Hi, here's our first product. We need a stationary machine that clips potted box, holly and yew into balls, one plant after another, as a station in a nursery's pot line. Growers still do this with hand shears, and good clippers are hard to find. We're a start-up, so I want two machines working at growers before next season, then about ten a year. Aim for €25,000 in parts and labour.

Plants arrive and leave on the grower's own conveyors, which are 300 mm wide with their top 850 mm above the floor. Pots are 170 to 320 mm across and weigh up to 25 kg. Finished balls are 180 to 250 mm across, and their height above the conveyor varies by about 250 mm between batches. I want 300 plants an hour, round, with the shoots cut clean and not torn. Changing to another size should take no more than 20 minutes with hand tools.

It'll stand in a potting shed with wet leaves, sap and grit, on a 400 V three-phase supply at 16 A. Keep it inside 2.4 by 2.4 m of floor, and under 3 m at its highest setting. It should weigh less than 600 kg, so a farm forklift can place it; the control cabinet is separate and doesn't count. It needs a CE mark, so nobody may reach moving cutters, and one stop button must shut down everything. For making it, we have a jobbing shop and its usual suppliers: casting, moulding, extrusion, machining, grinding, heat treatment, sheet work, welding, woodwork and painting.

The designer's answer:

**What the plants and the shed ask for**

300 plants an hour leaves 12 s each. The loads are a 245 N pot, the drag of the shoots, and a branch that jams a cutter. Sizes change between batches, not between plants. At ten machines a year and €25,000 each, those settings are therefore made by hand, and only the movements of every cycle get a drive.

**Going round the ball**

1. *The cutters orbit and the pot stands still.* A turntable would have to lift 25 kg off the conveyor in every cycle, and a loose plant would sway as it turned. One turn of the head at up to 19 r/min takes 3.2 s.

2. *Two short reels, each against a fixed knife.* A flail tears shoots, and one long bowed cutter bar suits a single ball size. Here one reel cuts the side and the other the shoulder. Each has three twisted blades that shear along a curved knife. At 1,875 r/min that is 94 cuts a second. A 200 mm ball passes at 0.2 m/s, so each cut advances 2.1 mm. The knife is 450 HB wear plate and the blades are hardened C45. Four sprung nuts set the 0.05 mm gap.

3. *Oil motors turn the reels.* Each reel needs 5 N m at 1,875 r/min, or 1 kW. A standard induction motor of that power weighs about 10 kg and needs slip rings; an 8 cm³ orbital motor weighs 1.9 kg. The two run in series, so 15 l/min drives both at one speed. They take 2 × 45 bar, and valves, union and hoses take 25, so 115 of the available 140 bar is used.

4. *The spindle is also the rotary union.* Two grooves between three PTFE seals feed two drillings, so the orbit can turn endlessly. The spindle steps down toward its top (50, 45, 35, 25 mm), so no thread or keyseat touches the seals as it goes in. It hangs from a 6207 bearing, and a 6010 floats below. A hollow-shaft 30:1 worm reducer sits on it with its motor lying flat, since an upright motor would add its length to the height.

5. *A relief limits a jam.* The orbit needs about 14 N m. It has 23 from rest and 35 when running, and the reliefs open at 43. With a 200 mm ball set, about 41 N m reaches a jammed knife: 400 N at the side one, 103 mm from the axis, or 610 N at the upper one, 67 mm from it. The 610 N acts 688 mm below the top flange. On the 48 × 4 mm hanging tube that gives 420 N m / 5,620 mm³ = 75 MPa.

6. *One slotted arc and two identical links set the ball.* Both reels hang from the arc on cranked links, one turned over. Bolts in slots set angle and reach up to a 280 mm ball. Arc and links are 10 mm S355; the links' bending is near 260 MPa in a jam, where S235 would yield.

**Bringing and holding the pot**

7. *A flat belt, 300 mm wide at 850 mm.* It matches the conveyors on either side. Six 25 kg pots with a bed friction of 0.3 need 1,470 × 0.3 × 0.04 = 18 N m at the drum; the 0.37 kW worm gearmotor gives 40. Both drums are crowned by 0.5 mm, so the belt tracks itself.

8. *Two Vs, one cylinder.* Two cylinders would need a flow divider to stay in step, so one 25/14 mm cylinder moves the left carriage, and a rocker with two equal links moves the right one. Acetal shoes slide on a 60 mm precision tube. At 12 to 20 bar the cylinder gives 400 to 670 N, which leaves 130 to 220 N at each V after friction.

9. *A hard, smooth belt cover.* The Vs must slide a pot along the belt to its centre. They push with 2 × 130 × tan 18.7° = 88 N at least. A 25 kg pot drags 74 N at a friction of 0.3; at 0.5 it would drag 123 N and could stick.

**Lifting and parking the head**

10. *A portal with a sliding head.* The head lifts 300 mm on four posts. Two gas springs of 490 to 530 N balance its 105 kg (1,030 N) within about 50 N. Whether one person can move it against the sleeves' friction is to be tested. Motor lifting would cost more and serve only between batches. The head also slides 615 mm across, to change cutters beside the belt.

11. *A switched plunger finds the middle.* Reels and orbit run only while its pin is in the beam. Its slot is 8.2 mm wide but 14 high, because the sleeves have 2 mm of play on the beams.

**Oil, hoses and cables**

12. A 5.5 kW pack gives 20 l/min and stands on two bearers outside the left guard, within the floor limit. Pressure hose, return hose and one 12-core cable pass through a clamp on the head frame, which separates the slack for lift from the slack for cross travel. The cabinet plugs into a terminal box.

**Making**

- Frame, head and arms: stock square tube, sawn, drilled in jigs, welded and painted. M10 bolts that pass through a tube get welded crush tubes.
- Plates, levers and links: laser cut, some folded. M10 threads sit in 10 mm plate.
- Frame guards: 1.5 mm sheet from the turret punch.
- Spindle and union housing: turned, then milled and drilled; the spindle's seal track is hardened and ground.
- Cutter end plates: milled aluminium, with the bearing bored in the same set-up as the outline.
- Reels: blades twisted in a simple die, welded to laser-cut discs on a turned axle, hardened as one and then ground.
- Bought: motors, reducers, bearings, belt, cylinder, gas springs, valves, power pack, switches and fasteners.

**Assembly and service**

1. Weld and paint the frame, and stand it on its timber.
2. Build the centring slide and bolt it in.
3. Build the conveyor, lower it between its hangers, and add the gearmotor, guides and light barrier.
4. Fit the pot gate and the V arms.
5. Lower the head frame over the posts, then fit gas springs and upper stops.
6. Build union, spindle and drive on the deck, and bolt it to the head.
7. Hang shaft, arc and links, then add the cutters, set on the bench.
8. Fit guards, pack, hoses and cables, and test the stop.

A cutter comes off with two bolts and its hoses. If it is also taken out of its holder, a setting tab returns it to the same angle.

**Check against the brief**

The model still lacks the second pair of cutters for small balls, and the full-height guards with their locked doors and tunnels.

- 300 an hour: to be tested. Feeding 0.5 m takes 2.1 s, closing 1.1, one turn 3.2 and opening 1.6 (79 cm³ at 3 l/min), so 8 s before ramps and valves. At the orbit's slowest, 10 r/min, it is 10.8 s, which leaves 1.2 s for them.
- Clean cut: to be tested.
- Balls of 180 to 250 mm: the settings reach them all. Roundness is missed at the small end: the knife has a 125 mm radius, so on a 180 mm ball it leaves shoots up to about 8 mm proud at its ends. Small balls need a second pair of cutters, curved to 90 mm; their length, cost and changing time have to be worked out.
- Pots of 170 to 320 mm: the Vs take them all, with the arms drawn in from 240 up and 45 mm out for the smallest, and the four guide rods taken out for pots over 250. On a flat plate the light barrier's reflector would have its face 151 mm from the belt's middle, and straight-sided pots over 300 would scrape it. The plate is therefore cranked 20 mm outward below the belt's top: 151 + 20 = 171 mm clears the 160 mm that a centred 320 mm pot reaches. The necks of the guide brackets stand at 170 mm. That leaves 10 mm, and with the rods out nothing keeps such a pot to the middle before the Vs close: to be tested. Tapered pots, narrower at that height, are to be tested. The push on a 25 kg pot has only 14 N in hand at the lowest pressure: to be tested with a wet belt.
- Height range: met, 300 mm of lift for the 250 asked.
- 20-minute change: to be tested.
- Conveyor interface: width and height met. The bearing plates reach 57 mm past each drum's axis, so small pots crossing the gap to the next belt are to be tested.
- Floor: 2.4 by 2.4 m is met as drawn, at about 2.07 by 2.08 m, but stays open until the tunnels are drawn. Height: met, about 2.59 m of the 3 m with the head fully up.
- Mass: estimated at 425 kg without the full-height guards and tunnels, to be weighed with them.
- Supply: met when running: the pack takes 11 A, the belt 1.1, and fan and controls under 2, so at most 14.1 of 16 A. Starting the 5.5 kW pump on 16 A fuses is to be tested; if they blow, the cabinet needs a soft starter.
- Stop button: missed by the oil cooler's fan. Two channels drop the pump, belt and valves, which is to be tested, but the fan runs on while the oil is warm, so its 230 V feed must go through the safety relay too.
- No reach to the cutters: missed. The end guards stop 1,040 mm above the floor and leave 530 mm open for the belt, so the reels can be reached. Release and a CE mark need full-height guards, standing clear of all that slides with the head, with doors that stay locked until the reels stand, and tunnels over the belt. The tunnels' length has to be worked out from ISO 13857, and may take up the 0.3 m of floor still free.
- Pot gate: open. Its fingers are not fitted, so the infeed would have to space the pots. Either the fingers are added, or the buyer must say whether growers' conveyors can do it.
- Wet leaves, sap and grit: to be tested. The ball bearings are sealed, but the knife gap and the acetal shoes lie open, and their cleaning interval has to be worked out.
- Two machines before next season: not shown; it needs a schedule with suppliers' delivery times.
- €25,000: not costed; a priced parts list has to come before release. Hand settings, stock tube, one oil supply, identical links and bought drives serve it.

design.py (build123d, millimetres) builds the pieces and their assembly, and ends with product, the parts list, where each made piece names the folder of its shop programs. Its other words: bodies: what moves as one, the first standing still; joins: how the copies of a body hold; joints: a tree, each at 0 in the pose drawn; flexible: thin and springy; stops: copies that meet at the end of a range; loops: pins that close a linkage; couples: gears, screws, belts and cables; cables: drawn only; order: each copy with the way it comes from, and how far; show: about six seconds of the product at work; carries: the load of its use; yearly: how many are made in a year; spec: the ratings, loads, sizes and flows of such a product; drives: what moves each axis; tools: tool points with their payload; unit: two parts of one bought reducer or screw. Part 1 of 5:

FILE: design.py
"""Ball clipping line: a belt brings a potted shrub under a portal, two V arms centre it, and two hydraulic reels go once round it."""

import math
from collections import namedtuple

from build123d import *


# The origin is on the floor under the orbit axis, and y runs along the belt.
RIGHT, LEFT, BACK, FRONT, UP, DOWN = (1, 0, 0), (-1, 0, 0), (0, 1, 0), (0, -1, 0), (0, 0, 1), (0, 0, -1)
SIDES = (-1, 1)

# ---- Screws: coarse pitch, clearance hole, hexagon and heights by thread size
PITCH = {4: 0.7, 5: 0.8, 6: 1, 8: 1.25, 10: 1.5, 12: 1.75}
CLEAR = {4: 4.5, 5: 5.5, 6: 6.6, 8: 9, 10: 11}
FLATS = {6: 10, 8: 13, 10: 16, 12: 18}
HEAD_H = {6: 4, 8: 5.3, 10: 6.4}
NUT_H = {6: 5.2, 8: 6.8, 10: 8.4}
CAP_D = {4: 7, 5: 8.5, 6: 10, 8: 13, 10: 16}
WASHER = {8: (8.4, 16, 1.6), 10: (10.5, 20, 2)}
PORT, PORT_PITCH, PORT_DEPTH = 18, 1.5, 12  # hose ports M18 x 1.5, DIN 2353
LEAD_IN, SEAT_FIT = 0.5, 0.01  # chamfer of a bore; a bearing's seat is M7
SLIP_FIT, TIGHT_FIT = 0.02, 0.01  # a g6 and a k6 shaft, off their nominal size
RIVET_NUT, RIVET_NUT_L = 9, 13  # M6, wherever a wall is too thin for a thread
WELD_NUT = {8: (14, 6.5, 10.5, 0.9), 10: (17, 8, 12.5, 1.15)}  # DIN 929: flats, height, the hole for its collar, and the collar's height
DRAIN_D = 6  # at the foot of each upright tube that is shut below
G38, G38_PITCH = 16.66, 1.337  # motor ports G3/8, ISO 228

# ---- Frame
FRAME_X, FRAME_Y = -16, -42  # the frame's middle; the head's cross sleeves bring the orbit axis over the belt
POST_DX, POST_DY = 750, 480
TUBE, TUBE_WALL = 50, 3
BASE_Z = 95  # underside of the frame, on its timber
POST_L = 2195  # top
CROSS_L, SIDE_L = 2 * POST_DX - TUBE, 2 * POST_DY - TUBE
LOW_Z, MID_Z, SIDE_MID_Z = BASE_Z + TUBE / 2, 549, 615
LIGHT, LIGHT_WALL = 40, 3  # the lighter square tube
CRUSH_D, CRUSH_WALL = 20, 4.5  # welded in and dressed flush where an M10 bolt goes through a hollow section
CRUSH_HOLE = CRUSH_D + 0.2
TRAY_W, TRAY_L, TRAY_T = 440, 1400, 4
PLANK, PLANK_Y = (120, 45, 300), 130  # width, height, length; from the rail to its outer end
PACKER, PACKER_Y = (145, 50, 200), 73
TIMBER_X = (-390, 455)
BEARER_L, BEARER_Y, PACK_BOLTS = 435, 150, (40, 410)  # power pack and its bearers

# ---- Guards: round holes 10 at 15 staggered pitch. They leave the belt's ends and the head open. A guard's x runs from a post's middle
GUARD_T, PERF_D, PERF_PITCH, PERF_ROW, PERF_EDGE = 1.5, 10, 15, 13, 12
END_GUARD_W, END_GUARD_H, END_COLUMNS, END_ROWS = 510, 945, 33, 72
SIDE_GUARD_W, SIDE_GUARD_H, SIDE_COLUMNS, SIDE_ROWS = 2 * POST_DY + TUBE, 726, 66, 55
SIDE_GUARD_ROWS = (4, 60)  # the row of the pattern at which each side guard begins
POST_ROWS = (8, 52, 68, 112)  # rows that are screwed to the posts
LOW_SCREWS, MID_SCREWS = (157.5, 442.5), (105, 405)
STRIP_L, STRIP_W, STRIP_T = 555, 45, 4
STIFFENER, STIFFENER_T, STIFFENER_SCREW = (40, 25), 4, (457.5, 69)
BOX_SCREW = 15  # button boxes are screwed through the holes of the guard
STOP_BOX, STOP_AT = (72, 80), (405, 68)  # width, height; x and row
START_BOX, START_AT = (80, 88), (360, 58)
BOX_BASE, BOX_LID = 24, 32
SCALLOP_R, SCALLOP_DEPTH = 36, 14
TERMINAL_BOX, TERMINAL_AT, TERMINAL_GLANDS, GLAND_PITCH = (280, 150), (180, 24), 11, 24
EARTH_Y, EARTH_COLLAR, LUG_T = -150, 3, 1

# ---- Conveyor
BELT_W, BELT_T, BELT_Z = 300, 3, 850
DRUM_D, DRUM_WALL, DRUM_L, DISC_T, DISC_IN = 80, 4, 310, 6, 6
CROWN_DROP, CROWN_TAPER = 0.5, 100  # both drums are crowned, so the belt tracks itself
DRUM_Z = BELT_Z - BELT_T - DRUM_D / 2
DRIVE_Y, IDLER_Y = -1105, 865
DRUM_SHAFT, SHAFT_END = 20, 198
SIDE_X, SIDE_T, SIDE_H, SIDE_SHORT = 153, 4, 86, 65  # inner face; it ends short of each drum
OUT_X = SIDE_X + SIDE_T
BED_T, BED_H, BED_SHORT = 3, 32, 50
BED_SCREWS, BED_SCREW_Z = (-760, -360, 140, 480), 827
SLIDE_T, SLIDE_H, SLIDE_NOSE, SLIDE_L, SLIDE_FLANGE = 4, 84, 57, 210, 30
SLIDE_SCREWS, SLIDE_TRAVEL = (105, 160), 16
UCFL_BOLTS, UCFL_FLANGE, UCFL_H, UCFL_INSERT = 90, 11, 25.5, 33.3  # UCFL204
BLOCK, BLOCK_AT, BLOCK_TOP = (30, 40, 72), 245, 845
BLOCK_SCREWS_Z, TENSION_Z, TENSION_L = (783, 803), 825, 70
HANGER_TOP, HANGER_BOLT_Z = 810, 787
LEG, LEG_WALL, LEG_Y, LEG_FOOT, LEG_BOLTS_Z, LEG_TIE_Z = 30, 2, 550, 135, (779, 804), 300
GUIDES = ((-1, -480), (1, -480), (-1, 305), (1, 390))  # side and y of the guide rail holders; their rods come out for pots over 250
GUIDE_Z, GUIDE_SCREWS_Z, GUIDE_FOOT = 908, (785, 805), 12
GUIDE_ROD_D, GUIDE_ROD_L, GUIDE_ROD_X, GUIDE_POST_X = 12, 120, 147, 22
EYE_SCREWS, EYE_SCREW_Z, EYE_T = (-30, -14), 803, 2  # light barrier
EYE_SIZE, EYE_X, EYE_Z, EYE_HOLES = (46, 25, 72), 172, 868, ((12, 9), (34, 9))
EYE_FOOT, EYE_LOW, EYE_STEP, EYE_TOP = 40, 790, 845, 890
REFLECTOR_OUT, REFLECTOR_BEND = 20, 18  # its plate is cranked outward from this far above the screws, so a straight-sided pot of 320 clears it
EYE_Y = -EYE_SIZE[1] / 2  # of its bracket: the beam crosses the orbit axis

# ---- Worm reducers: centres, width, half length, height over the worm's side, hollow shaft, side screws, input flange
Reducer = namedtuple("Reducer", "centres width half top hollow hub bore key circle screw flange_at flange input")
BELT_GEAR = Reducer(40, 71, 50, 71.5, 78, 30, 18, 6, 75, 6, 70, 105, 14)
ORBIT_GEAR = Reducer(50, 85, 60, 84, 92, 40, 25, 8, 85, 8, 80, 70, 16)
BELT_RATIO, ORBIT_RATIO = 25, 30
GEAR_X = 252
KEY_L, KEY_H, KEY_SUNK = 45, {6: 6, 8: 7}, {6: 3.5, 8: 4}  # DIN 6885
MOTOR_D, MOTOR_L = 126, 195
TORQUE_T, TORQUE_EYE, TORQUE_PIN, TORQUE_PIN_L = 4, (85, -30), 16, 60

# ---- Centring. The rail and the telescopic arms are precision tube, EN 10305-5, with the inside seam scarfed
RAIL, RAIL_WALL, RAIL_L = 60, 4, 1540
RAIL_Z = SIDE_MID_Z + TUBE / 2 + RAIL / 2
UPRIGHT_X, STROKE = 610, 160
CARRIAGE_W, CARRIAGE_H, CARRIAGE_WALL, CARRIAGE_L, CARRIAGE_IN = 80, 120, 4, 300, 60  # its middle lies inboard of the upright
SHOE_W, SHOE_H, SHOE_LIP, SHOE_PLAY, SHOE_BOLT_X, SHOE_BOLT_Z = 70, 44, 22, 0.15, 125, 41  # screwed against one wall of the carriage, whatever its width
PAD, PAD_T = (40, 30), 18
PLATE_T = 10  # links, levers and lugs: an M10 thread is one diameter deep
ROCKER_R, LUG_Y, LINK_L, LINK_W = 120, 90, 530, 32
BUSH_D, BUSH_PLAY, BUSH_BORE, BUSH_FLANGE, BUSH_FLANGE_T, BUSH_L = 16, 0.06, 10.2, 26, 2, 10.5
SPACER_D, SPACER_L = 20, 10
CYLINDER_X, CYLINDER_EYE, BARREL_L, RAM_D = -160, 12, 250, 14
STEM_TOP, STEM_CAP_T = 960, 6  # inner post
UPRIGHT_WALL, UPRIGHT_FOOT, UPRIGHT_TOP, UPRIGHT_CAP_T, UPRIGHT_SCREW_Z = 4, 770, 1002, 12, 782  # the set bolt grips the stem until 25 of it is left in the upright
ARM, ARM_WALL, ARM_L, ARM_Z, ARM_SCREW = 35, 2, 187, 984, 157
BAR, BAR_WALL, BAR_L = 30, 3, 295  # drawn in, the Vs shut on pots of 240 to 320; 45 out, on pots from 170
PRONG_T, PRONG_L, PRONG_ANGLE, PRONG_AT = 12, 105, 60, 16
# Half-round PE pads slide on the pot (0.2): the Vs push it along the belt with 2 F tan(30 - 11.3) = 90 to 150 N, and 25 kg drags 74 N on the belt's hard cover (0.3)
PRONG_PAD_L, PRONG_SCREWS, PRONG_SINK = 95, (10, 85), 14

# ---- Pot gate: its fingers, which clamp on the two posts, are not fitted
GATE_X, GATE_Y, GATE_ARM_Z = 280, -190, 790
GATE_PLATE, GATE_BOLT_Y, GATE_BOLTS_Z = (120, 86, 6), 42, (778, 804)
GATE_TUBE, GATE_TUBE_WALL, GATE_TUBE_Z = 54, 6, (560, 846)
GATE_POST, GATE_POST_WALL, GATE_FOOT, GATE_TOPS = 40, 4, 452, (966, 1036)  # open at the top, and so at the foot to drain
GATE_SEAT, GATE_BUSH_L, GATE_BUSH_T, GATE_BUSH_GRIP, GATE_PLAY = 44, 30, 2, 0.08, 0.3
COLLAR_D, COLLAR_H, COLLAR_CHAMFER = 56, 25, 0.5
NIPPLES_Z = (662, 790)
GATE_LEVER, GATE_LEVER_ANGLE, GATE_LEVER_Z = 155, -62, 912
GATE_CRANK, GATE_CRANK_ANGLES = 110, (-85, 130)
ANCHOR_X, ANCHOR_Y, BALL_H, SOCKET_L = 600, -230, 20, 35

# ---- Head frame
CORNER, CORNER_WALL, CORNER_Z, CORNER_L, CORNER_LEVER_Z = 60, 4, 1635, 340, 1755
LIFT = (-15, 285)
BOSS_D, BOSS_L, BOSS_AT = 18, 12, 34  # let into the sleeve's corner for the clamp lever; from the post's middle
BEAM_Z = 1948
SLIDER, SLIDER_WALL, SLIDER_X, SLIDER_LEVERS = 50, 4, (-605, 160), (-545, -146)
HEAD_RAIL_X, HEAD_BOLT_Y, LOCK_AT, LOCK_L = 140, 110, (205, -170), 70
HEAD_RAIL_Z = BEAM_Z - SLIDER / 2 + LIGHT / 2
DECK_Z, DECK_T, DECK, DECK_BORE = HEAD_RAIL_Z + LIGHT / 2, 10, (330, 320), 82
VALVE_Y, VALVE_BOLTS = 75, (25, 75)
LEVER_STUD = 25
# A gas spring under each side beam carries half of the 105 kg head (513 N) while the levers are loose. Its wide tube holds the rise in force to 7% over the lift
GAS_Y, GAS_EYES, GAS_D, GAS_ROD_D, GAS_L, GAS_STROKE = -60, 490, 40, 10, 420, 350
# A plunger on the near cross sleeve drops into the beam where the orbit axis is over the middle of the Vs
INDEX_X, INDEX_PIN, INDEX_PLAY, INDEX_THREAD, INDEX_PITCH, INDEX_STROKE = -350, 8, 0.2, 16, 1.5, 10
INDEX_SLOT = 14  # upright, so the pin finds it wherever the sleeve lies in its play on the beam
HOSE_CLAMP, CLAMP_BORES = (40, 150, 30), ((32, 20), (-32, 20), (-60, 10))  # on the left side beam; y and diameter of pressure, return and cable

# ---- Orbit
HOUSING_Z, HOUSING_D, HOUSING_L, HOUSING_CIRCLE = DECK_Z + DECK_T, 130, 170, 112
# The spindle steps down toward its top, so nothing sharp passes the seals. The upper bearing carries it, and the lower one floats in its seat
LOW_BEARING, TOP_BEARING = (50, 80, 16), (35, 72, 17)  # 6010 and 6207
TOP_SEAT_L, RING_GROOVE, RING_T = 24, (75, 2.65), 2.5  # DIN 472 for 72
RELIEFS, LAND, LAND_D = (72, 64), (26, 80), 45.3
TRACK_D, TRACK_END, WAIST_D, TRACK_LEAD = 45, 90, 42, 15
SEALS_Z, SEAL_D, SEAL_W, SLIPPER_T, SEAL_CORD = (33, 53, 73), 52.5, 3.2, 1.5, 2.65  # PTFE rotary seals, ISO 7425-2, each pressed by an O-ring
OIL_Z, OIL_D, OIL_W, OIL_HOLE = (43, 63), 55, 10, 8
HOUSING_FLAT, PORT_Y, CROWN_FLAT, WEEP_D, WEEPS_Z = 58, 15, 53, 4, (22, 84)  # the banjos seal on flats; the weep holes keep a leak off both bearings
SPINDLE_Z, CROWN_D, CROWN_H, NECK_D, SPIGOT_D, SPIGOT_H = 1910, 110, 35, 58, 48, 4
DRILLING_D, DRILLING_R, CROWN_PORT_Z = 10.5, 11.5, 18
NUT_THREAD_L, NUT_PITCH, NUT_D, NUT_T = 17, 1.5, 52, 8  # KM7; the thread's length above the housing
FLAG_SPACER_D, FLAG_SPACER_BORE, FLAG_SPACER_L, WHEEL_FLOAT = 35, 25.2, 13.8, 0.2
GEAR_Z = HOUSING_Z + HOUSING_L + NUT_THREAD_L  # the shoulder that carries the reducer
SPINDLE_TOP = GEAR_Z + ORBIT_GEAR.hollow + FLAG_SPACER_L + WHEEL_FLOAT
GEAR_TOP = GEAR_Z + (ORBIT_GEAR.hollow + ORBIT_GEAR.width) / 2
STAY_D, STAY_Y, PARK_R, ORBIT_ARM_T, FLAG_T = 25, 125, 85, 6, 4

# ---- Hanging shaft and arc
ORBIT_ANGLE = 19
SHAFT_D, SHAFT_WALL, FLANGE_BORE, SHAFT_SUNK = 48, 4, 48.3, (5, 7)  # it is sunk into both flanges and welded
TOP_FLANGE_D, TOP_FLANGE_T, TOP_CIRCLE = 95, 12, 74
HUB_D, HUB_T, HUB_CIRCLE, HUB_Z = 110, 8, 90, 1580
SHAFT_L = SPINDLE_Z - TOP_FLANGE_T - HUB_Z - 2 * HUB_T + sum(SHAFT_SUNK)
ARC_Z, ARC_R, ARC_W, ARC_T = 1160, 376, 46, 10  # angles on the arc count from the top
ARC_SLOTS, ARC_LUGS, ARC_LUG = ((35, 64.5), (-5.5, 32)), (20, 37), (26, 20)
WEB_W, WEB_H, WEB_R, TENON = 108, 68, 12, (30, 6)
SLOT_W = 10.3
SIDE_LINK_ANGLE, UPPER_LINK_ANGLE, LINK_SPAN = 53, 4.5, 10.5
CRANK_W, CRANK_T, NECK_ANGLE, NECK_L, FOOT_L = 44, 10, 60, 124, 128
JOGGLE_AT, JOGGLE_ANGLE, JOGGLE_R = 51, 60, 20  # S355 bends on two thicknesses
TICK_PITCH, TICKS = 10, 10
REACH_SET = (102, 127)  # from the knee to the axis of the side and the upper reel: a ball of 200. The slots reach 280; with the holders turned over, 380

# ---- Cutter: z runs along the reel from the motor's face, x toward the ball, y toward the knife
OMM_D, OMM_L, OMM_SPIGOT, OMM_CIRCLE, OMM_SHAFT, OMM_SHAFT_L, OMM_KEY = 60, 102, 31.5, 45, 16, 38, 5
OMM_PORTS = ((-14, 6), (2, -14))
ELBOW_H, ELBOW_L, ELBOW_ANGLES = 44, 68, ((124, -62), (245, 245))
HOLDER_Z, HOLDER_H, HOLDER_D, HOLDER_FACE, HOLDER_T, HOLDER_X = 55, 35, 74, 38, 10, (-75, 20)
HOLDER_BOLTS, HOLDER_EAR, HOLDER_SLIT, HOLDER_SCREW = (-59, -20), (27, 56), 7, (46, 9)
CLAMP_W, CLAMP_T = 32, 4
CUTTER_L, END_T, END_R = 188, 15, 57
END_ARC, END_CORNERS = (105, 260), ((0, -38), (22, -30), (36, -10), (50, 0), (50, 56), (24, 48))
MILL_R = 6.5  # inside corners
SHIELD_T, SHIELD_ARC, SHIELD_SCREWS = 3, (112, 222), (127, 166, 205)
SHIELD_CORNER, KEY_HOLE, KEY_HOLE_ANGLE = 4, 10, 180  # a hexagon key reaches the axle's set screw through the guard
WAIST, BALL_R, KNIFE_T, KNIFE_W, KNIFE_L = 33, 125, 4, 56, 200
KNIFE_ARC, KNIFE_FLAT, KNIFE_BEND, KNIFE_GAP = 33, 4, 12, 0.05
KNIFE_STUDS, HORN, BEVEL, BEVEL_ARC = (10, 43), 28, 3.5, 31
KNIFE_CENTRE = WAIST + KNIFE_T + BALL_R
SKIM, SKIM_W, SKIM_MILL = 0.3, 10, 8  # the shear face is machined to its radius after forming, on a band behind the edge
SHEAR_R = BALL_R + KNIFE_T - SKIM
DOWEL_D, DOWEL_L, DOWEL_SUNK, DOWEL_PLAY, DOWEL_Y = 5, 24, 11, 0.03, sum(KNIFE_STUDS) / 2  # ISO 2338 m6, one in each end plate; the knife slides on them as it is set
DOWEL_SEAT = 4.98  # H7 from an undersize reamer: the dowel is pressed into the aluminium
BLADES, BLADE_T, BLADE_L, BLADE_TWIST = 3, 4, 138, 60  # the edge meets the knife at 14 degrees in the waist and 19 at the ends
BLADE_LAND, LAND_WEDGE, RELIEF_WEDGE = 0.5, 50, 38  # a narrow ground bevel at the edge, and the milled relief behind it
BLADE_ROOTS, ROOT_LEAN, SLOT_ROOTS = (18.5, 27.5), 2, (18.3, 28.7)  # in the middle and at the spiders
SPIDER_AT, SPIDER_T, SPIDER_R, SPIDER_ARM, MID_DISC_R = 60, 5, 39, 16, 25  # the spiders pass 6 from the knife
AXLE_D, AXLE_TOP, AXLE_BORE_L, AXLE_KEY_L, AXLE_SCREW_Z = 28, -17, 28, 22, -25
REEL_BEARING = (20, 42, 12)  # 6004
WRAP_D, WRAP_T = 50, 2
TAB_X, TAB_W, TAB_T, TAB_H, TAB_L, TAB_SCREW = -47, 14, 3, 50, 32, -8


# ---- Helpers
def sin(angle):
    return math.sin(math.radians(angle))


def cos(angle):
    return math.cos(math.radians(angle))


def tan(angle):
    return math.tan(math.radians(angle))


def polar(r, angle):
    return Vector(r * cos(angle), r * sin(angle))


def heading(a, b):
    return math.degrees(math.atan2(b.Y - a.Y, b.X - a.X))


def facing(at, z, x=None):
    """The place at a point whose z axis points the given way."""
    return Location(Plane(origin=at, z_dir=z, x_dir=x))


def row_z(row):
    return BASE_Z + PERF_EDGE + row * PERF_ROW


def rod(d, z0, z1, at=(0, 0), mode=Mode.ADD):
    with Locations((*at, (z0 + z1) / 2)):
        Cylinder(d / 2, abs(z1 - z0), mode=mode)


def slab(x, y, z, mode=Mode.ADD):
    with Locations(((x[0] + x[1]) / 2, (y[0] + y[1]) / 2, (z[0] + z[1]) / 2)):
        Box(abs(x[1] - x[0]), abs(y[1] - y[0]), abs(z[1] - z[0]), mode=mode)


def hexagon(flats, z0, z1, mode=Mode.ADD):
    with BuildSketch(Plane.XY.offset(z0)) as section:
        RegularPolygon(flats / 2, 6, major_radius=False)
    add(extrude(section.sketch, z1 - z0, mode=Mode.PRIVATE), mode=mode)


def turned(*profile, mode=Mode.ADD):
    """Revolves (radius, z) corners about z."""
    with BuildSketch(Plane.XZ) as half:
        with BuildLine():
            Polyline(*profile, close=True)
        make_face()
    revolve(half.sketch, Axis.Z, mode=mode)


def box_tube(w, wall, length, h=None):
    """Cold-formed tube along z, EN 10219: the corners are twice the wall."""
    with BuildSketch() as section:
        RectangleRounded(w, h or w, 2 * wall)
        RectangleRounded(w - 2 * wall, (h or w) - 2 * wall, wall, mode=Mode.SUBTRACT)
    extrude(section.sketch, length)


def ring(outer, inner, z0, z1, mode=Mode.ADD):
    turned((inner / 2, z0), (outer / 2, z0), (outer / 2, z1), (inner / 2, z1), mode=mode)


def lead_in(d, z):
    """Chamfers the mouth of a bore on the z axis, in a face that looks up."""
    turned((0, z), (d / 2 + LEAD_IN, z), (d / 2 - LEAD_IN, z - 2 * LEAD_IN), (0, z - 2 * LEAD_IN), mode=Mode.SUBTRACT)


def folded(plane, middle, thick, radius):
    """The section of folded sheet, from the corners of its middle line."""
    with BuildSketch(plane) as section:
        with BuildLine():
            FilletPolyline(*middle, radius=radius + thick / 2)
        trace(line_width=thick)
    return section.sketch


def tapered(r0, r1, length):
    """The outline of a lever along x: two round ends and their tangents."""
    lean = math.degrees(math.acos((r0 - r1) / length))
    tip = Vector(length, 0)
    with BuildSketch() as outline:
        with BuildLine():
            ThreePointArc(polar(r0, lean), (-r0, 0), polar(r0, -lean))
            Line(polar(r0, -lean), tip + polar(r1, -lean))
            ThreePointArc(tip + polar(r1, -lean), (length + r1, 0), tip + polar(r1, lean))
            Line(tip + polar(r1, lean), polar(r0, lean))
        make_face()
    return outline.sketch


# A drilled hole. pitch: it is tapped; blind: it ends in the metal; reamed: H7; sunk: the diameter of its countersink
Bore = namedtuple("Bore", "at along d depth pitch blind reamed sunk", defaults=(0, False, False, 0))
RUN_OUT = 3  # pitches that a blind hole is drilled past its thread


def tapped(at, along, d, depth, blind=False, pitch=None):
    return Bore(at, along, d, depth, pitch or PITCH[d], blind)


def nut_hole(at, along, wall):
    return Bore(at, along, RIVET_NUT, wall)


def drill(bores):
    for bore in bores:
        core = (bore.d - bore.pitch) / 2
        floor = bore.depth + RUN_OUT * bore.pitch
        with Locations(facing(bore.at, bore.along)):
            rod(bore.d, -1, bore.depth, mode=Mode.SUBTRACT)
            if bore.sunk:
                Cone(bore.sunk / 2, 0, bore.sunk / 2, align=(Align.CENTER, Align.CENTER, Align.MIN), mode=Mode.SUBTRACT)
            if bore.blind:
                rod(2 * core, 0, floor, mode=Mode.SUBTRACT)
                with Locations((0, 0, floor)):
                    Cone(core, 0, core / tan(59), align=(Align.CENTER, Align.CENTER, Align.MIN), mode=Mode.SUBTRACT)


def circle_of(d, count, start=45):
    return [tuple(polar(d / 2, start + 360 * k / count))[:2] for k in range(count)]


# ---- Frame
STOPS_Z = (CORNER_Z + LIFT[0] - CAP_D[6] / 2, CORNER_Z + CORNER_L + LIFT[1] + CAP_D[6] / 2)
POST_HOLES = [
    *[nut_hole((-TUBE / 2, 0, row_z(row) - BASE_Z), RIGHT, TUBE_WALL) for row in POST_ROWS],
    *[nut_hole((0, -TUBE / 2, row_z(row) - BASE_Z), BACK, TUBE_WALL) for row in POST_ROWS],
    *[nut_hole((-TUBE / 2, 0, z - BASE_Z), RIGHT, TUBE_WALL) for z in STOPS_Z]]


def make_post():
    with BuildPart() as post:
        box_tube(TUBE, TUBE_WALL, POST_L)
        drill(POST_HOLES)
    return post.part


def guard_holes(screws):
    return [nut_hole((-TUBE / 2, 0, CROSS_L / 2 + side * (POST_DX - x)), RIGHT, TUBE_WALL) for side in SIDES for x in screws]


LOW_RAIL_HOLES = guard_holes(LOW_SCREWS) + [Bore((0, TUBE / 2, CROSS_L / 2 + x), FRONT, CRUSH_HOLE, TUBE) for x in TIMBER_X]
MID_RAIL_HOLES = guard_holes(MID_SCREWS)
SIDE_RAIL_HOLES = [Bore((0, TUBE / 2, SIDE_L / 2 - FRAME_Y), FRONT, CRUSH_HOLE, TUBE)]
BEARER_HOLES = [Bore((0, TUBE / 2, z), FRONT, CRUSH_HOLE, TUBE) for z in PACK_BOLTS]
HANGER_L = HANGER_TOP - MID_Z - TUBE / 2
HANGER_HOLES = [Bore((LIGHT / 2, 0, HANGER_L - HANGER_TOP + HANGER_BOLT_Z), LEFT, CRUSH_HOLE, LIGHT), Bore((0, LIGHT / 2, 8), FRONT, DRAIN_D, LIGHT_WALL)]


def make_low_rail():
    with BuildPart() as rail:
        box_tube(TUBE, TUBE_WALL, CROSS_L)
        drill(LOW_RAIL_HOLES)
    return rail.part


def make_mid_rail():
    with BuildPart() as rail:
        box_tube(TUBE, TUBE_WALL, CROSS_L)
        drill(MID_RAIL_HOLES)
    return rail.part


def make_sill():
    with BuildPart() as sill:
        box_tube(TUBE, TUBE_WALL, SIDE_L)
    return sill.part


def make_side_rail():
    with BuildPart() as rail:
        box_tube(TUBE, TUBE_WALL, SIDE_L)
        drill(SIDE_RAIL_HOLES)
    return rail.part


def make_bearer():
    with BuildPart() as bearer:
        box_tube(TUBE, TUBE_WALL, BEARER_L)
        drill(BEARER_HOLES)
    return bearer.part


def make_hanger():
    with BuildPart() as hanger:
        box_tube(LIGHT, LIGHT_WALL, HANGER_L)
        drill(HANGER_HOLES)
    return hanger.part


def crush_tube(length):
    with BuildPart() as tube:
        ring(CRUSH_D, CRUSH_D - 2 * CRUSH_WALL, 0, length)
    return tube.part


def make_crush_tube_30():
    return crush_tube(LEG)


def make_crush_tube_40():
    return crush_tube(LIGHT)


def make_crush_tube_50():
    return crush_tube(TUBE)


def make_crush_tube_60():
    return crush_tube(RAIL)


def make_tray():
    with BuildPart() as tray:
        with BuildSketch():
            RectangleRounded(TRAY_W, TRAY_L, 5)
        extrude(amount=TRAY_T)
    return tray.part


PLANK_HOLES = [Bore((0, PLANK[1] / 2, PLANK_Y), FRONT, 7, PLANK[1])]
PACKER_HOLES = [Bore((0, PACKER[1] / 2, PACKER_Y), FRONT, CLEAR[10], PACKER[1])]


def make_plank():
    with BuildPart() as plank:
        Box(*PLANK, align=(Align.CENTER, Align.CENTER, Align.MIN))
        drill(PLANK_HOLES)
    return plank.part


def make_packer():
    with BuildPart() as packer:
        Box(*PACKER, align=(Align.CENTER, Align.CENTER, Align.MIN))
        drill(PACKER_HOLES)
    return packer.part


def perforated(width, height, columns, rows):
    """One face with all its holes. The first hole lies one pitch outside the post's middle; odd rows are shifted by half a pitch."""
    with BuildLine() as edge:
        Polyline((-TUBE / 2, 0), (width - TUBE / 2, 0), (width - TUBE / 2, height), (-TUBE / 2, height), close=True)
    holes = [Wire.make_circle(PERF_D / 2, Plane(((column - 1 + row % 2 / 2) * PERF_PITCH, PERF_EDGE + row * PERF_ROW, 0))) for row in range(rows) for column in range(columns)]
    return Face(edge.wire(), holes)


def make_end_guard():
    with BuildPart() as guard:
        extrude(perforated(END_GUARD_W, END_GUARD_H, END_COLUMNS, END_ROWS), GUARD_T, dir=UP, clean=False)
    return guard.part


def make_side_guard():
    with BuildPart() as guard:
        extrude(perforated(SIDE_GUARD_W, SIDE_GUARD_H, SIDE_COLUMNS, SIDE_ROWS), GUARD_T, dir=UP, clean=False)
    return guard.part


def make_guard_strip():
    with BuildPart() as strip:
        with BuildSketch():
            with Locations((STRIP_L / 2 - TUBE / 2, 0)):
                RectangleRounded(STRIP_L, STRIP_W, 3)
            with Locations(*[(x, 0) for x in MID_SCREWS]):
                Circle(CLEAR[6] / 2, mode=Mode.SUBTRACT)
        extrude(amount=STRIP_T)
    return strip.part


STIFFENER_FOOT = MID_Z + TUBE / 2
STIFFENER_L, STIFFENER_END = BASE_Z + END_GUARD_H - STIFFENER_FOOT, BASE_Z + END_GUARD_H - row_z(STIFFENER_SCREW[1])
STIFFENER_HOLES = [Bore((0, STIFFENER[1] / 2, z), RIGHT, CLEAR[6], STIFFENER_T) for z in (STIFFENER_END, STIFFENER_L - STIFFENER_END)]


def make_guard_stiffener():
    """Takes a blow on the stop button. Drilled at both ends, it serves either side."""
    with BuildPart() as angle:
        with BuildSketch():
            Rectangle(STIFFENER[0], STIFFENER_T, align=Align.MIN)
            Rectangle(STIFFENER_T, STIFFENER[1], align=Align.MIN)
        extrude(amount=STIFFENER_L)
        drill(STIFFENER_HOLES)
    return angle.part


GAS_FOOT, GAS_Z = SIDE_MID_Z + TUBE / 2, BEAM_Z - GAS_EYES
SPRING_POST_L = GAS_Z + LIGHT - GAS_FOOT


def make_spring_post():
    with BuildPart() as post:
        box_tube(LIGHT, LIGHT_WALL, SPRING_POST_L)
    return post.part


# ---- Conveyor. A side's x is the y of the machine, and its y counts from the drums' axes
DRUM_ENDS = ((DRIVE_Y, 1), (IDLER_Y, -1))  # each drum's y, and the way toward the middle
SIDE_NUTS = {8: [*[(y + way * at, DRUM_Z) for y, way in DRUM_ENDS for at in SLIDE_SCREWS],  # weld nuts on the inner face
                 *[(y + way * BLOCK_AT, z) for y, way in DRUM_ENDS for z in BLOCK_SCREWS_Z],
                 *[(GATE_Y + end * GATE_BOLT_Y, z) for end in SIDES for z in GATE_BOLTS_Z]],
             10: [*[(FRAME_Y + end * POST_DY, HANGER_BOLT_Z) for end in SIDES], *[(LEG_Y, z) for z in LEG_BOLTS_Z]]}
SIDE_HOLES = [nut_hole((y, z - DRUM_Z, SIDE_T), DOWN, SIDE_T) for y, z in [
    *[(y, z) for y in sorted({y for _, y in GUIDES}) for z in GUIDE_SCREWS_Z], *[(EYE_Y + y, EYE_SCREW_Z) for y in EYE_SCREWS]]]


def make_conveyor_side():
    with BuildPart() as side:
        with BuildSketch():
            with Locations(((DRIVE_Y + IDLER_Y) / 2, 0)):
                RectangleRounded(IDLER_Y - DRIVE_Y - 2 * SIDE_SHORT, SIDE_H, 3)
            with Locations(*[(y, BED_SCREW_Z - DRUM_Z) for y in BED_SCREWS]):
                Circle(CLEAR[6] / 2, mode=Mode.SUBTRACT)
            for d, spots in SIDE_NUTS.items():
                with Locations(*[(y, z - DRUM_Z) for y, z in spots]):
                    Circle(WELD_NUT[d][2] / 2, mode=Mode.SUBTRACT)
        extrude(amount=SIDE_T)
        drill(SIDE_HOLES)
    return side.part


BED_TOP, BED_L = BELT_Z - BELT_T, IDLER_Y - DRIVE_Y - 2 * BED_SHORT
BED_SECTION = [(side * (SIDE_X - BED_T / 2), z) for side in SIDES for z in (-BED_T / 2, -BED_H)[::side]]
BED_HOLES = [nut_hole((side * SIDE_X, y - DRIVE_Y - BED_SHORT, BED_SCREW_Z - BED_TOP), (-side, 0, 0), BED_T) for side in SIDES for y in BED_SCREWS]


def make_bed():
    with BuildPart() as bed:
        extrude(folded(Plane.XZ, BED_SECTION, BED_T, BED_T), BED_L, dir=BACK)
        drill(BED_HOLES)
    return bed.part


SLIDE_SECTION = [(-SLIDE_NOSE, SLIDE_T / 2), (SLIDE_L - SLIDE_T / 2, SLIDE_T / 2), (SLIDE_L - SLIDE_T / 2, SLIDE_FLANGE)]


def slide_windows():
    with BuildSketch() as windows:
        Circle(DRUM_SHAFT / 2 + 5)
        with Locations(*[(x, 0) for x in SLIDE_SCREWS]):
            SlotCenterToCenter(SLIDE_TRAVEL, CLEAR[8])
    return windows.sketch


def make_bearing_slide():
    """Carries a drum bearing; the tension screw pushes on its flange."""
    with BuildPart() as slide:
        extrude(folded(Plane.XZ, SLIDE_SECTION, SLIDE_T, SLIDE_T), SLIDE_H / 2, both=True)
        extrude(slide_windows(), SLIDE_T, mode=Mode.SUBTRACT)
    return slide.part


BLOCK_FOOT = BLOCK_TOP - BLOCK[2]
BLOCK_HOLES = [tapped((0, -BLOCK[1] / 2, TENSION_Z - BLOCK_FOOT), BACK, 10, BLOCK[1]),
               *[Bore((BLOCK[0] / 2, 0, z - BLOCK_FOOT), LEFT, CLEAR[8], BLOCK[0]) for z in BLOCK_SCREWS_Z]]


def make_tension_block():
    with BuildPart() as block:
        Box(*BLOCK, align=(Align.CENTER, Align.CENTER, Align.MIN))
        drill(BLOCK_HOLES)
    return block.part


DRUM_BORE = DRUM_D - 2 * DRUM_WALL
DRUM_PROFILE = [(DRUM_D / 2 - CROWN_DROP, 0), (DRUM_D / 2, CROWN_TAPER), (DRUM_D / 2, DRUM_L - CROWN_TAPER), (DRUM_D / 2 - CROWN_DROP, DRUM_L)]


def make_drum_tube():
    with BuildPart() as tube:
        turned((DRUM_BORE / 2, 0), *DRUM_PROFILE, (DRUM_BORE / 2, DRUM_L))
    return tube.part


def make_drum_disc():
    with BuildPart() as disc:
        ring(DRUM_BORE - 0.2, DRUM_SHAFT + 0.2, 0, DISC_T)
    return disc.part


def keyseat(d, key, z):
    """A closed seat for a DIN 6885 A key, open toward +x."""
    with BuildSketch(Plane.YZ.offset(d / 2 - KEY_SUNK[key])) as seat:
        with Locations((0, z)):
            SlotOverall(KEY_L, key, rotation=90)
    extrude(seat.sketch, d, mode=Mode.SUBTRACT)


DRIVE_SHOULDER, DRIVE_KEY_Z, DRIVE_END = GEAR_X - BELT_GEAR.hollow / 2, GEAR_X - 10, GEAR_X + BELT_GEAR.hollow / 2 + 5
CLIP_Z, CLIP_D, CLIP_GROOVE, CLIP_T = GEAR_X + BELT_GEAR.hollow / 2, 17, 1.3, 1.2  # DIN 471 for 18
DRIVE_SEAT_R = (BELT_GEAR.bore - SLIP_FIT) / 2
DRIVE_PROFILE = [(DRUM_SHAFT / 2 - 1, -SHAFT_END), (DRUM_SHAFT / 2, 1 - SHAFT_END), (DRUM_SHAFT / 2, DRIVE_SHOULDER), (DRIVE_SEAT_R, DRIVE_SHOULDER),
                 (DRIVE_SEAT_R, DRIVE_END - 1), (DRIVE_SEAT_R - 1, DRIVE_END)]


def make_drive_shaft():
    with BuildPart() as shaft:
        turned((0, -SHAFT_END), *DRIVE_PROFILE, (0, DRIVE_END))
        keyseat(BELT_GEAR.bore, BELT_GEAR.key, DRIVE_KEY_Z)
        ring(DRUM_SHAFT, CLIP_D, CLIP_Z, CLIP_Z + CLIP_GROOVE, Mode.SUBTRACT)
    return shaft.part


def make_idler_shaft():
    with BuildPart() as shaft:
        rod(DRUM_SHAFT, -SHAFT_END, SHAFT_END)
        chamfer(shaft.edges().filter_by(GeomType.CIRCLE), 1)
    return shaft.part


def make_torque_arm():
    with BuildPart() as arm:
        with BuildSketch():
            Circle(BELT_GEAR.circle / 2 + 9)
            SlotCenterPoint(Vector(TORQUE_EYE) / 2, TORQUE_EYE, 28)
            Circle(BELT_GEAR.hub / 2 + 5, mode=Mode.SUBTRACT)
            with Locations(*circle_of(BELT_GEAR.circle, 4)):
                Circle(CLEAR[BELT_GEAR.screw] / 2, mode=Mode.SUBTRACT)
            with Locations(TORQUE_EYE):
                Circle(TORQUE_PIN / 2 + 0.25, mode=Mode.SUBTRACT)
        extrude(amount=TORQUE_T)
    return arm.part


def make_torque_pin():
    with BuildPart() as pin:
        rod(TORQUE_PIN, 0, TORQUE_PIN_L)
    return pin.part


LEG_L, FOOT_INSERT = BLOCK_TOP - LEG_FOOT, 25
LEG_HOLES = [*[Bore((LEG / 2, 0, z - LEG_FOOT), LEFT, CRUSH_HOLE, LEG) for z in LEG_BOLTS_Z], Bore((0, LEG / 2, FOOT_INSERT + DRAIN_D / 2), FRONT, DRAIN_D, LEG_WALL)]


def make_leg():
    with BuildPart() as leg:
        box_tube(LEG, LEG_WALL, LEG_L)
        drill(LEG_HOLES)
    return leg.part


def make_leg_tie():
    with BuildPart() as tie:
        box_tube(LEG, LEG_WALL, 2 * OUT_X)
    return tie.part


def make_guide_rod():
    with BuildPart() as guide:
        rod(GUIDE_ROD_D, 0, GUIDE_ROD_L)
        chamfer(guide.edges().filter_by(GeomType.CIRCLE), 1)
    return guide.part


def eye_outline():
    """The leg of the bracket that carries the photocell; x counts from the conveyor's side and y is the height."""
    x0, x1 = EYE_X - OUT_X, EYE_X - OUT_X + EYE_SIZE[0]
    with BuildSketch() as outline:
        Polygon((-EYE_FOOT, EYE_LOW), (x1, EYE_LOW), (x1, EYE_TOP), (x0, EYE_TOP), (x0, EYE_STEP), (-EYE_FOOT, EYE_STEP), align=None)
        with Locations(*[(x0 + x, EYE_Z + z) for x, z in EYE_HOLES]):
            Circle(CLEAR[4] / 2, mode=Mode.SUBTRACT)
    return outline.sketch.moved(Pos(0, -EYE_SCREW_Z))


EYE_SECTION = [(EYE_T / 2, EYE_FOOT), (EYE_T / 2, EYE_T / 2), (EYE_X - OUT_X + EYE_SIZE[0], EYE_T / 2)]
EYE_BRACKET_HOLES = [Bore((EYE_T, 0, -y), LEFT, CLEAR[6], EYE_T) for y in EYE_SCREWS]


def make_sensor_bracket():
    with BuildPart() as bracket:
        extrude(folded(Plane.XZ, EYE_SECTION, EYE_T, EYE_T), EYE_TOP - EYE_LOW, both=True)
        extrude(eye_outline(), EYE_FOOT, mode=Mode.INTERSECT)
        drill(EYE_BRACKET_HOLES)
    return bracket.part


# From below its foot to above its top; the outline trims it
REFLECTOR_SECTION = [(-EYE_FOOT, EYE_T / 2), (REFLECTOR_BEND, EYE_T / 2), (REFLECTOR_BEND + REFLECTOR_OUT, EYE_T / 2 - REFLECTOR_OUT), (4 * EYE_FOOT, EYE_T / 2 - REFLECTOR_OUT)]


def make_reflector_plate():
    with BuildPart() as plate:
        extrude(folded(Plane.YZ, REFLECTOR_SECTION, EYE_T, EYE_T), 2 * EYE_FOOT, both=True)
        with BuildSketch():
            with Locations((0, EYE_LOW - EYE_SCREW_Z)):
                RectangleRounded(2 * EYE_FOOT, EYE_Z + EYE_SIZE[2] - EYE_LOW, 3, align=(Align.CENTER, Align.MIN))
            with Locations(*[(y, 0) for y in EYE_SCREWS]):
                Circle(CLEAR[6] / 2, mode=Mode.SUBTRACT)
        extrude(amount=EYE_FOOT, both=True, mode=Mode.INTERSECT)
    return plate.part


# ---- Centring
RAIL_HOLES = [Bore((0, RAIL / 2, RAIL_L / 2 + side * POST_DX), FRONT, CRUSH_HOLE, RAIL) for side in SIDES]


def make_centring_rail():
    with BuildPart() as rail:
        box_tube(RAIL, RAIL_WALL, RAIL_L)
        drill(RAIL_HOLES)
    return rail.part


PAD_HOLES = [tapped((0, 0, PAD_T), DOWN, 10, PAD_T)]


def make_pivot_pad():
    with BuildPart() as pad:
        Box(*PAD, PAD_T, align=(Align.CENTER, Align.CENTER, Align.MIN))
        drill(PAD_HOLES)
    return pad.part


CARRIAGE_HOLES = [Bore((side * CARRIAGE_W / 2, up * SHOE_BOLT_Z, CARRIAGE_L / 2 + end * SHOE_BOLT_X), (-side, 0, 0), d, CARRIAGE_WALL)
                  for side, d in zip(SIDES, (WASHER[8][1] + 1, CLEAR[8])) for up in SIDES for end in SIDES]


def make_carriage():
    with BuildPart() as carriage:
        box_tube(CARRIAGE_W, CARRIAGE_WALL, CARRIAGE_L, CARRIAGE_H)
        drill(CARRIAGE_HOLES)
    return carriage.part


SHOE_BACK, SHOE_GROOVE = RAIL / 2 + SHOE_PLAY + SHOE_H - SHOE_LIP, RAIL + 2 * SHOE_PLAY
SHOE_SIDES = (CARRIAGE_W / 2 - CARRIAGE_WALL - SHOE_W, CARRIAGE_W / 2 - CARRIAGE_WALL)
SHOE_HOLES = [Bore((end * SHOE_BOLT_X, SHOE_SIDES[0], SHOE_BACK - SHOE_BOLT_Z), BACK, 8.5, SHOE_W) for end in SIDES]


def make_slide_shoe():
    with BuildPart() as shoe:
        slab((-CARRIAGE_L / 2, CARRIAGE_L / 2), SHOE_SIDES, (0, SHOE_H))
        slab((-CARRIAGE_L, CARRIAGE_L), (-SHOE_GROOVE / 2, SHOE_GROOVE / 2), (SHOE_H - SHOE_LIP, SHOE_H), Mode.SUBTRACT)
        drill(SHOE_HOLES)
    return shoe.part


LUG_HOLES = [tapped((LUG_Y, 0, PLATE_T), DOWN, 10, PLATE_T)]


def make_carriage_lug():
    with BuildPart() as lug:
        extrude(tapered(24, LINK_W / 2, LUG_Y), PLATE_T)
        drill(LUG_HOLES)
    return lug.part


def eye(x):
    return Bore((x, 0, PLATE_T), DOWN, BUSH_D, PLATE_T, reamed=True)


ROCKER_HOLES = [eye(0), *[tapped((end * ROCKER_R, 0, PLATE_T), DOWN, 10, PLATE_T) for end in SIDES]]


def make_rocker():
    with BuildPart() as rocker:
        with BuildSketch():
            SlotCenterToCenter(2 * ROCKER_R, LINK_W + 8)
        extrude(amount=PLATE_T)
        drill(ROCKER_HOLES)
    return rocker.part


def link_holes(length):
    return [eye(0), eye(length)]


def flat_link(length):
    with BuildPart() as link:
        with BuildSketch():
            SlotCenterPoint((length / 2, 0), (length, 0), LINK_W)
        extrude(amount=PLATE_T)
        drill(link_holes(length))
    return link.part


def make_centring_link():
    return flat_link(LINK_L)


BUSH_R, BUSH_END = (BUSH_D - BUSH_PLAY) / 2, BUSH_FLANGE_T + BUSH_L
BUSH_PROFILE = [(BUSH_FLANGE / 2, 0), (BUSH_FLANGE / 2, BUSH_FLANGE_T), (BUSH_R, BUSH_FLANGE_T), (BUSH_R, BUSH_END - 0.5), (BUSH_R - 0.5, BUSH_END)]


def make_pivot_bush():
    with BuildPart() as bush:
        turned((BUSH_BORE / 2, 0), *BUSH_PROFILE, (BUSH_BORE / 2, BUSH_END))
    return bush.part


def make_spacer():
    with BuildPart() as spacer:
        ring(SPACER_D, BUSH_BORE, 0, SPACER_L)
    return spacer.part


STEM_FOOT = RAIL_Z + CARRIAGE_H / 2


def make_stem():
    with BuildPart() as stem:
        box_tube(LIGHT, LIGHT_WALL, STEM_TOP - STEM_FOOT)
    return stem.part


def make_stem_cap():
    with BuildPart() as cap:
        with BuildSketch():
            RectangleRounded(LIGHT - 3, LIGHT - 3, 4.5)
        extrude(amount=STEM_CAP_T)
    return cap.part


UPRIGHT_HOLES = [Bore((-TUBE / 2, 0, UPRIGHT_SCREW_Z - UPRIGHT_FOOT), RIGHT, WELD_NUT[8][2], UPRIGHT_WALL)]


def make_upright():
    with BuildPart() as upright:
        box_tube(TUBE, UPRIGHT_WALL, UPRIGHT_TOP - UPRIGHT_FOOT)
        drill(UPRIGHT_HOLES)
    return upright.part


UPRIGHT_CAP_HOLES = [tapped((0, 0, UPRIGHT_CAP_T), DOWN, 12, UPRIGHT_CAP_T)]


def make_upright_cap():
    with BuildPart() as cap:
        with BuildSketch():
            RectangleRounded(TUBE - 3, TUBE - 3, 6.5)
        extrude(amount=UPRIGHT_CAP_T)
        drill(UPRIGHT_CAP_HOLES)
    return cap.part


ARM_HOLES = [Bore((0, ARM / 2, ARM_SCREW), FRONT, WELD_NUT[8][2], ARM_WALL)]


def make_arm_tube():
    with BuildPart() as arm:
        box_tube(ARM, ARM_WALL, ARM_L)
        drill(ARM_HOLES)
    return arm.part


def make_arm_bar():
    with BuildPart() as bar:
        box_tube(BAR, BAR_WALL, BAR_L)
    return bar.part


PRONG_PAD_AT = PRONG_L - PRONG_PAD_L
PRONG_HOLES = [tapped((0, 0, PRONG_PAD_AT + z), LEFT, 5, PRONG_T) for z in PRONG_SCREWS]
PRONG_PAD_HOLES = [Bore((BAR / 2, 0, z), LEFT, CLEAR[5], BAR / 2, sunk=PRONG_SINK) for z in PRONG_SCREWS]


def make_prong():
    """Flat bar on edge, with the pad's face toward +x. Its mitred root lies on the side of the arm bar."""
    with BuildPart() as prong:
        slab((-PRONG_T, 0), (-BAR / 2, BAR / 2), (-PRONG_T, PRONG_L))
        split(bisect_by=Plane((0, 0, 0), z_dir=(-cos(PRONG_ANGLE), 0, sin(PRONG_ANGLE))))
        drill(PRONG_HOLES)
    return prong.part


def make_prong_pad():
    with BuildPart() as pad:
        rod(BAR, 0, PRONG_PAD_L)
        split(bisect_by=Plane.YZ)
        drill(PRONG_PAD_HOLES)
    return pad.part


# ---- Pot gate
def make_gate_plate():
    with BuildPart() as plate:
        with BuildSketch():
            RectangleRounded(*GATE_PLATE[:2], 5)
            with Locations(*[(end * GATE_BOLT_Y, z - DRUM_Z) for end in SIDES for z in GATE_BOLTS_Z]):
                Circle(CLEAR[8] / 2, mode=Mode.SUBTRACT)
        extrude(amount=GATE_PLATE[2])
    return plate.part


GATE_ARM_REACH = GATE_X - OUT_X - GATE_PLATE[2]
GATE_ARM_L = GATE_ARM_REACH - 22


def make_gate_arm():
    with BuildPart() as arm:
        box_tube(LIGHT, LIGHT_WALL, GATE_ARM_L)
        with Locations(facing((0, 0, GATE_ARM_REACH), BACK)):
            rod(GATE_TUBE, -LIGHT, LIGHT, mode=Mode.SUBTRACT)
    return arm.part


GATE_TUBE_L, GATE_BORE = GATE_TUBE_Z[1] - GATE_TUBE_Z[0], GATE_TUBE - 2 * GATE_TUBE_WALL
GATE_SEAT_PROFILE = [(GATE_SEAT / 2 + LEAD_IN, 0), (GATE_SEAT / 2, LEAD_IN), (GATE_SEAT / 2, GATE_BUSH_L), (GATE_BORE / 2, GATE_BUSH_L)]
GATE_SEATS = (GATE_SEAT_PROFILE, [(r, GATE_TUBE_L - z) for r, z in GATE_SEAT_PROFILE])
GATE_SLEEVE_HOLES = [tapped((0, -GATE_TUBE / 2, z - GATE_TUBE_Z[0]), BACK, 6, GATE_TUBE_WALL + 0.5) for z in NIPPLES_Z]


def make_gate_sleeve():
    with BuildPart() as sleeve:
        turned((GATE_TUBE / 2, 0), *GATE_SEATS[0], *GATE_SEATS[1][::-1], (GATE_TUBE / 2, GATE_TUBE_L))
        drill(GATE_SLEEVE_HOLES)
    return sleeve.part


def gate_post(top):
    with BuildPart() as post:
        ring(GATE_POST, GATE_POST - 2 * GATE_POST_WALL, 0, top - GATE_FOOT)
    return post.part


def make_left_gate_post():
    return gate_post(GATE_TOPS[0])


def make_right_gate_post():
    return gate_post(GATE_TOPS[1])


COLLAR_BORE = GATE_POST + GATE_PLAY
COLLAR_HOLES = [tapped((COLLAR_D / 2, 0, COLLAR_H / 2), LEFT, 8, (COLLAR_D - GATE_POST) / 2 + 1)]


def make_collar():
    with BuildPart() as collar:
        ring(COLLAR_D, COLLAR_BORE, 0, COLLAR_H)
        chamfer(collar.edges().filter_by(GeomType.CIRCLE).group_by(Axis.Z)[-1], COLLAR_CHAMFER)
        drill(COLLAR_HOLES)
    return collar.part

def lever_holes(length):
    return [tapped((length, 0, PLATE_T), DOWN, 10, PLATE_T)]


def gate_lever(length):
    with BuildPart() as lever:
        extrude(tapered(COLLAR_D / 2 + 4, LINK_W / 2, length), PLATE_T)
        rod(GATE_POST + 0.5, 0, PLATE_T, mode=Mode.SUBTRACT)
        drill(lever_holes(length))
    return lever.part


def make_gate_lever():
    return gate_lever(GATE_LEVER)


def make_gate_crank():
    return gate_lever(GATE_CRANK)


GATE_PINS = [Vector(side * GATE_X, GATE_Y) + polar(GATE_CRANK, angle) for side, angle in zip(SIDES, GATE_CRANK_ANGLES)]
GATE_LINK_L = (GATE_PINS[1] - GATE_PINS[0]).length


def make_gate_link():
    return flat_link(GATE_LINK_L)


ANCHOR_ARM_L = -ANCHOR_Y - CARRIAGE_W / 2 + LIGHT / 2 + 10
ANCHOR_POST_L = GATE_LEVER_Z - RAIL_Z - LIGHT / 2


def make_anchor_arm():
    with BuildPart() as arm:
        box_tube(LIGHT, LIGHT_WALL, ANCHOR_ARM_L)
    return arm.part


def make_anchor_post():
    with BuildPart() as post:
        box_tube(LIGHT, LIGHT_WALL, ANCHOR_POST_L)
    return post.part


def make_anchor_cap():
    with BuildPart() as cap:
        with BuildSketch():
            RectangleRounded(LIGHT - 3, LIGHT - 3, 4.5)
        extrude(amount=PLATE_T)
        drill(lever_holes(0))
    return cap.part


# ---- Head frame
def corner_reach(width, wall):
    """From a square tube's middle to the crown of its corner."""
    return (width / 2 - 2 * wall) * math.sqrt(2) + 2 * wall


CORNER_HOLES = [Bore(polar(corner_reach(CORNER, CORNER_WALL), 45) + (0, 0, CORNER_LEVER_Z - CORNER_Z), polar(1, 225), BOSS_D + 0.2, 4 * CORNER_WALL)]
BOSS_HOLES = [tapped((0, 0, BOSS_L), DOWN, 10, BOSS_L)]


def make_corner_sleeve():
    with BuildPart() as sleeve:
        box_tube(CORNER, CORNER_WALL, CORNER_L)
        drill(CORNER_HOLES)
    return sleeve.part


def make_lever_boss():
    with BuildPart() as boss:
        rod(BOSS_D, 0, BOSS_L)
        drill(BOSS_HOLES)
    return boss.part


CROSS_BEAM_L, SIDE_BEAM_L, HEAD_RAIL_L = 2 * POST_DX - CORNER, 2 * POST_DY - CORNER, 2 * POST_DY - SLIDER
INDEX_AT, INDEX_SLOT_W = (-LIGHT / 2, 0, CROSS_BEAM_L / 2 - FRAME_X + INDEX_X), INDEX_PIN + INDEX_PLAY


def make_cross_beam():
    with BuildPart() as beam:
        box_tube(LIGHT, LIGHT_WALL, CROSS_BEAM_L)
        with BuildSketch(Plane(origin=INDEX_AT, x_dir=BACK, z_dir=RIGHT)):
            SlotOverall(INDEX_SLOT, INDEX_SLOT_W)
        extrude(amount=LIGHT_WALL, mode=Mode.SUBTRACT)
    return beam.part


def make_side_beam():
    with BuildPart() as beam:
        box_tube(LIGHT, LIGHT_WALL, SIDE_BEAM_L)
    return beam.part


SLIDER_HOLES = [*[Bore((0, -SLIDER / 2, x - SLIDER_X[0]), BACK, WELD_NUT[10][2], SLIDER_WALL) for x in SLIDER_LEVERS],
                Bore((-SLIDER / 2, 0, INDEX_X - SLIDER_X[0]), RIGHT, INDEX_THREAD + 1, SLIDER_WALL)]
INDEX_PAD_HOLES = [tapped((0, 0, PAD_T), DOWN, INDEX_THREAD, PAD_T, pitch=INDEX_PITCH)]


def make_cross_sleeve():
    with BuildPart() as sleeve:
        box_tube(SLIDER, SLIDER_WALL, SLIDER_X[1] - SLIDER_X[0])
        drill(SLIDER_HOLES)
    return sleeve.part


def make_index_pad():
    with BuildPart() as pad:
        Box(*PAD, PAD_T, align=(Align.CENTER, Align.CENTER, Align.MIN))
        drill(INDEX_PAD_HOLES)
    return pad.part


HEAD_RAIL_MID = HEAD_RAIL_L / 2 - FRAME_Y
HEAD_RAIL_HOLES = [*[Bore((0, LIGHT / 2, HEAD_RAIL_MID + end * HEAD_BOLT_Y), FRONT, CRUSH_HOLE, LIGHT) for end in SIDES],
                   *[Bore((LIGHT / 2, 0, HEAD_RAIL_MID + y), LEFT, CRUSH_HOLE, LIGHT) for y in VALVE_BOLTS]]


def make_head_rail():
    with BuildPart() as rail:
        box_tube(LIGHT, LIGHT_WALL, HEAD_RAIL_L)
        drill(HEAD_RAIL_HOLES)
    return rail.part


LOCK_HOLES = [Bore((0, LIGHT / 2, LOCK_AT[0] - HEAD_RAIL_X - LIGHT / 2), FRONT, CRUSH_HOLE, LIGHT)]


def make_lock_lug():
    with BuildPart() as lug:
        box_tube(LIGHT, LIGHT_WALL, LOCK_L)
        drill(LOCK_HOLES)
    return lug.part


DECK_BOLTS = [(side * HEAD_RAIL_X, end * HEAD_BOLT_Y) for side in SIDES for end in SIDES]
DECK_HOLES = [tapped((*at, DECK_T), DOWN, 10, DECK_T) for at in (*DECK_BOLTS, LOCK_AT)]
HOUSING_SCREWS = circle_of(HOUSING_CIRCLE, 6, 30)


def make_deck():
    with BuildPart() as deck:
        with BuildSketch():
            RectangleRounded(*DECK, 10)
            SlotCenterPoint((HEAD_RAIL_X, LOCK_AT[1]), LOCK_AT, LIGHT + 4)
            Circle(DECK_BORE / 2, mode=Mode.SUBTRACT)
            with Locations(*HOUSING_SCREWS):
                Circle(CLEAR[8] / 2 + 0.5, mode=Mode.SUBTRACT)
            with Locations((0, -STAY_Y)):
                Circle(CLEAR[10] / 2, mode=Mode.SUBTRACT)
        extrude(amount=DECK_T)
        drill(DECK_HOLES)
    return deck.part


# ---- Orbit
def port(at, inward, reach):
    """A hose port in a flat, and the drilling behind it."""
    return [tapped(at, inward, PORT, PORT_DEPTH, blind=True, pitch=PORT_PITCH), Bore(at, inward, OIL_HOLE, reach)]


LOW_SEAT_R, LOW_SEAT_L = (LOW_BEARING[1] - TIGHT_FIT) / 2, LOW_BEARING[2] + 1
TOP_SEAT_R, TOP_SEAT_Z = (TOP_BEARING[1] - SEAT_FIT) / 2, HOUSING_L - TOP_SEAT_L
RING_Z = TOP_SEAT_Z + TOP_BEARING[2]
HOUSING_PORTS = [(-HOUSING_FLAT, side * PORT_Y, z) for side, z in zip(SIDES, OIL_Z)]
HOUSING_HOLES = [*[tapped((*at, 0), UP, 8, 18, blind=True) for at in HOUSING_SCREWS], *[bore for at in HOUSING_PORTS for bore in port(at, RIGHT, HOUSING_FLAT - 19)],
                 *[Bore((-HOUSING_FLAT, 0, z), RIGHT, WEEP_D, HOUSING_FLAT - d / 2 + 1) for z, d in zip(WEEPS_Z, RELIEFS)]]
HOUSING_LOW = [(LOW_SEAT_R + 1, 0), (LOW_SEAT_R, 1), (LOW_SEAT_R, LOW_SEAT_L), (RELIEFS[0] / 2, LOW_SEAT_L), (RELIEFS[0] / 2, LAND[0]),
               (LAND_D / 2 + 0.5, LAND[0]), (LAND_D / 2, LAND[0] + 1.5), (LAND_D / 2, LAND[1])]
HOUSING_HIGH = [(RELIEFS[1] / 2, LAND[1]), (RELIEFS[1] / 2, TOP_SEAT_Z), (TOP_SEAT_R, TOP_SEAT_Z), (TOP_SEAT_R, HOUSING_L - 1), (TOP_SEAT_R + 1, HOUSING_L)]


def make_union_housing():
    with BuildPart() as housing:
        turned((HOUSING_D / 2, 0), *HOUSING_LOW, *HOUSING_HIGH, (HOUSING_D / 2, HOUSING_L))
        for z in SEALS_Z:
            rod(SEAL_D, z - SEAL_W / 2, z + SEAL_W / 2, mode=Mode.SUBTRACT)
        for z in OIL_Z:
            rod(OIL_D, z - OIL_W / 2, z + OIL_W / 2, mode=Mode.SUBTRACT)
        rod(RING_GROOVE[0], RING_Z, RING_Z + RING_GROOVE[1], mode=Mode.SUBTRACT)
        slab((-HOUSING_D, -HOUSING_FLAT), (-HOUSING_D, HOUSING_D), (0, HOUSING_L), Mode.SUBTRACT)
        drill(HOUSING_HOLES)
    return housing.part


JOURNAL_Z, SHOULDER_Z, SPINDLE_L = (z - SPINDLE_Z for z in (HOUSING_Z, GEAR_Z, SPINDLE_TOP))
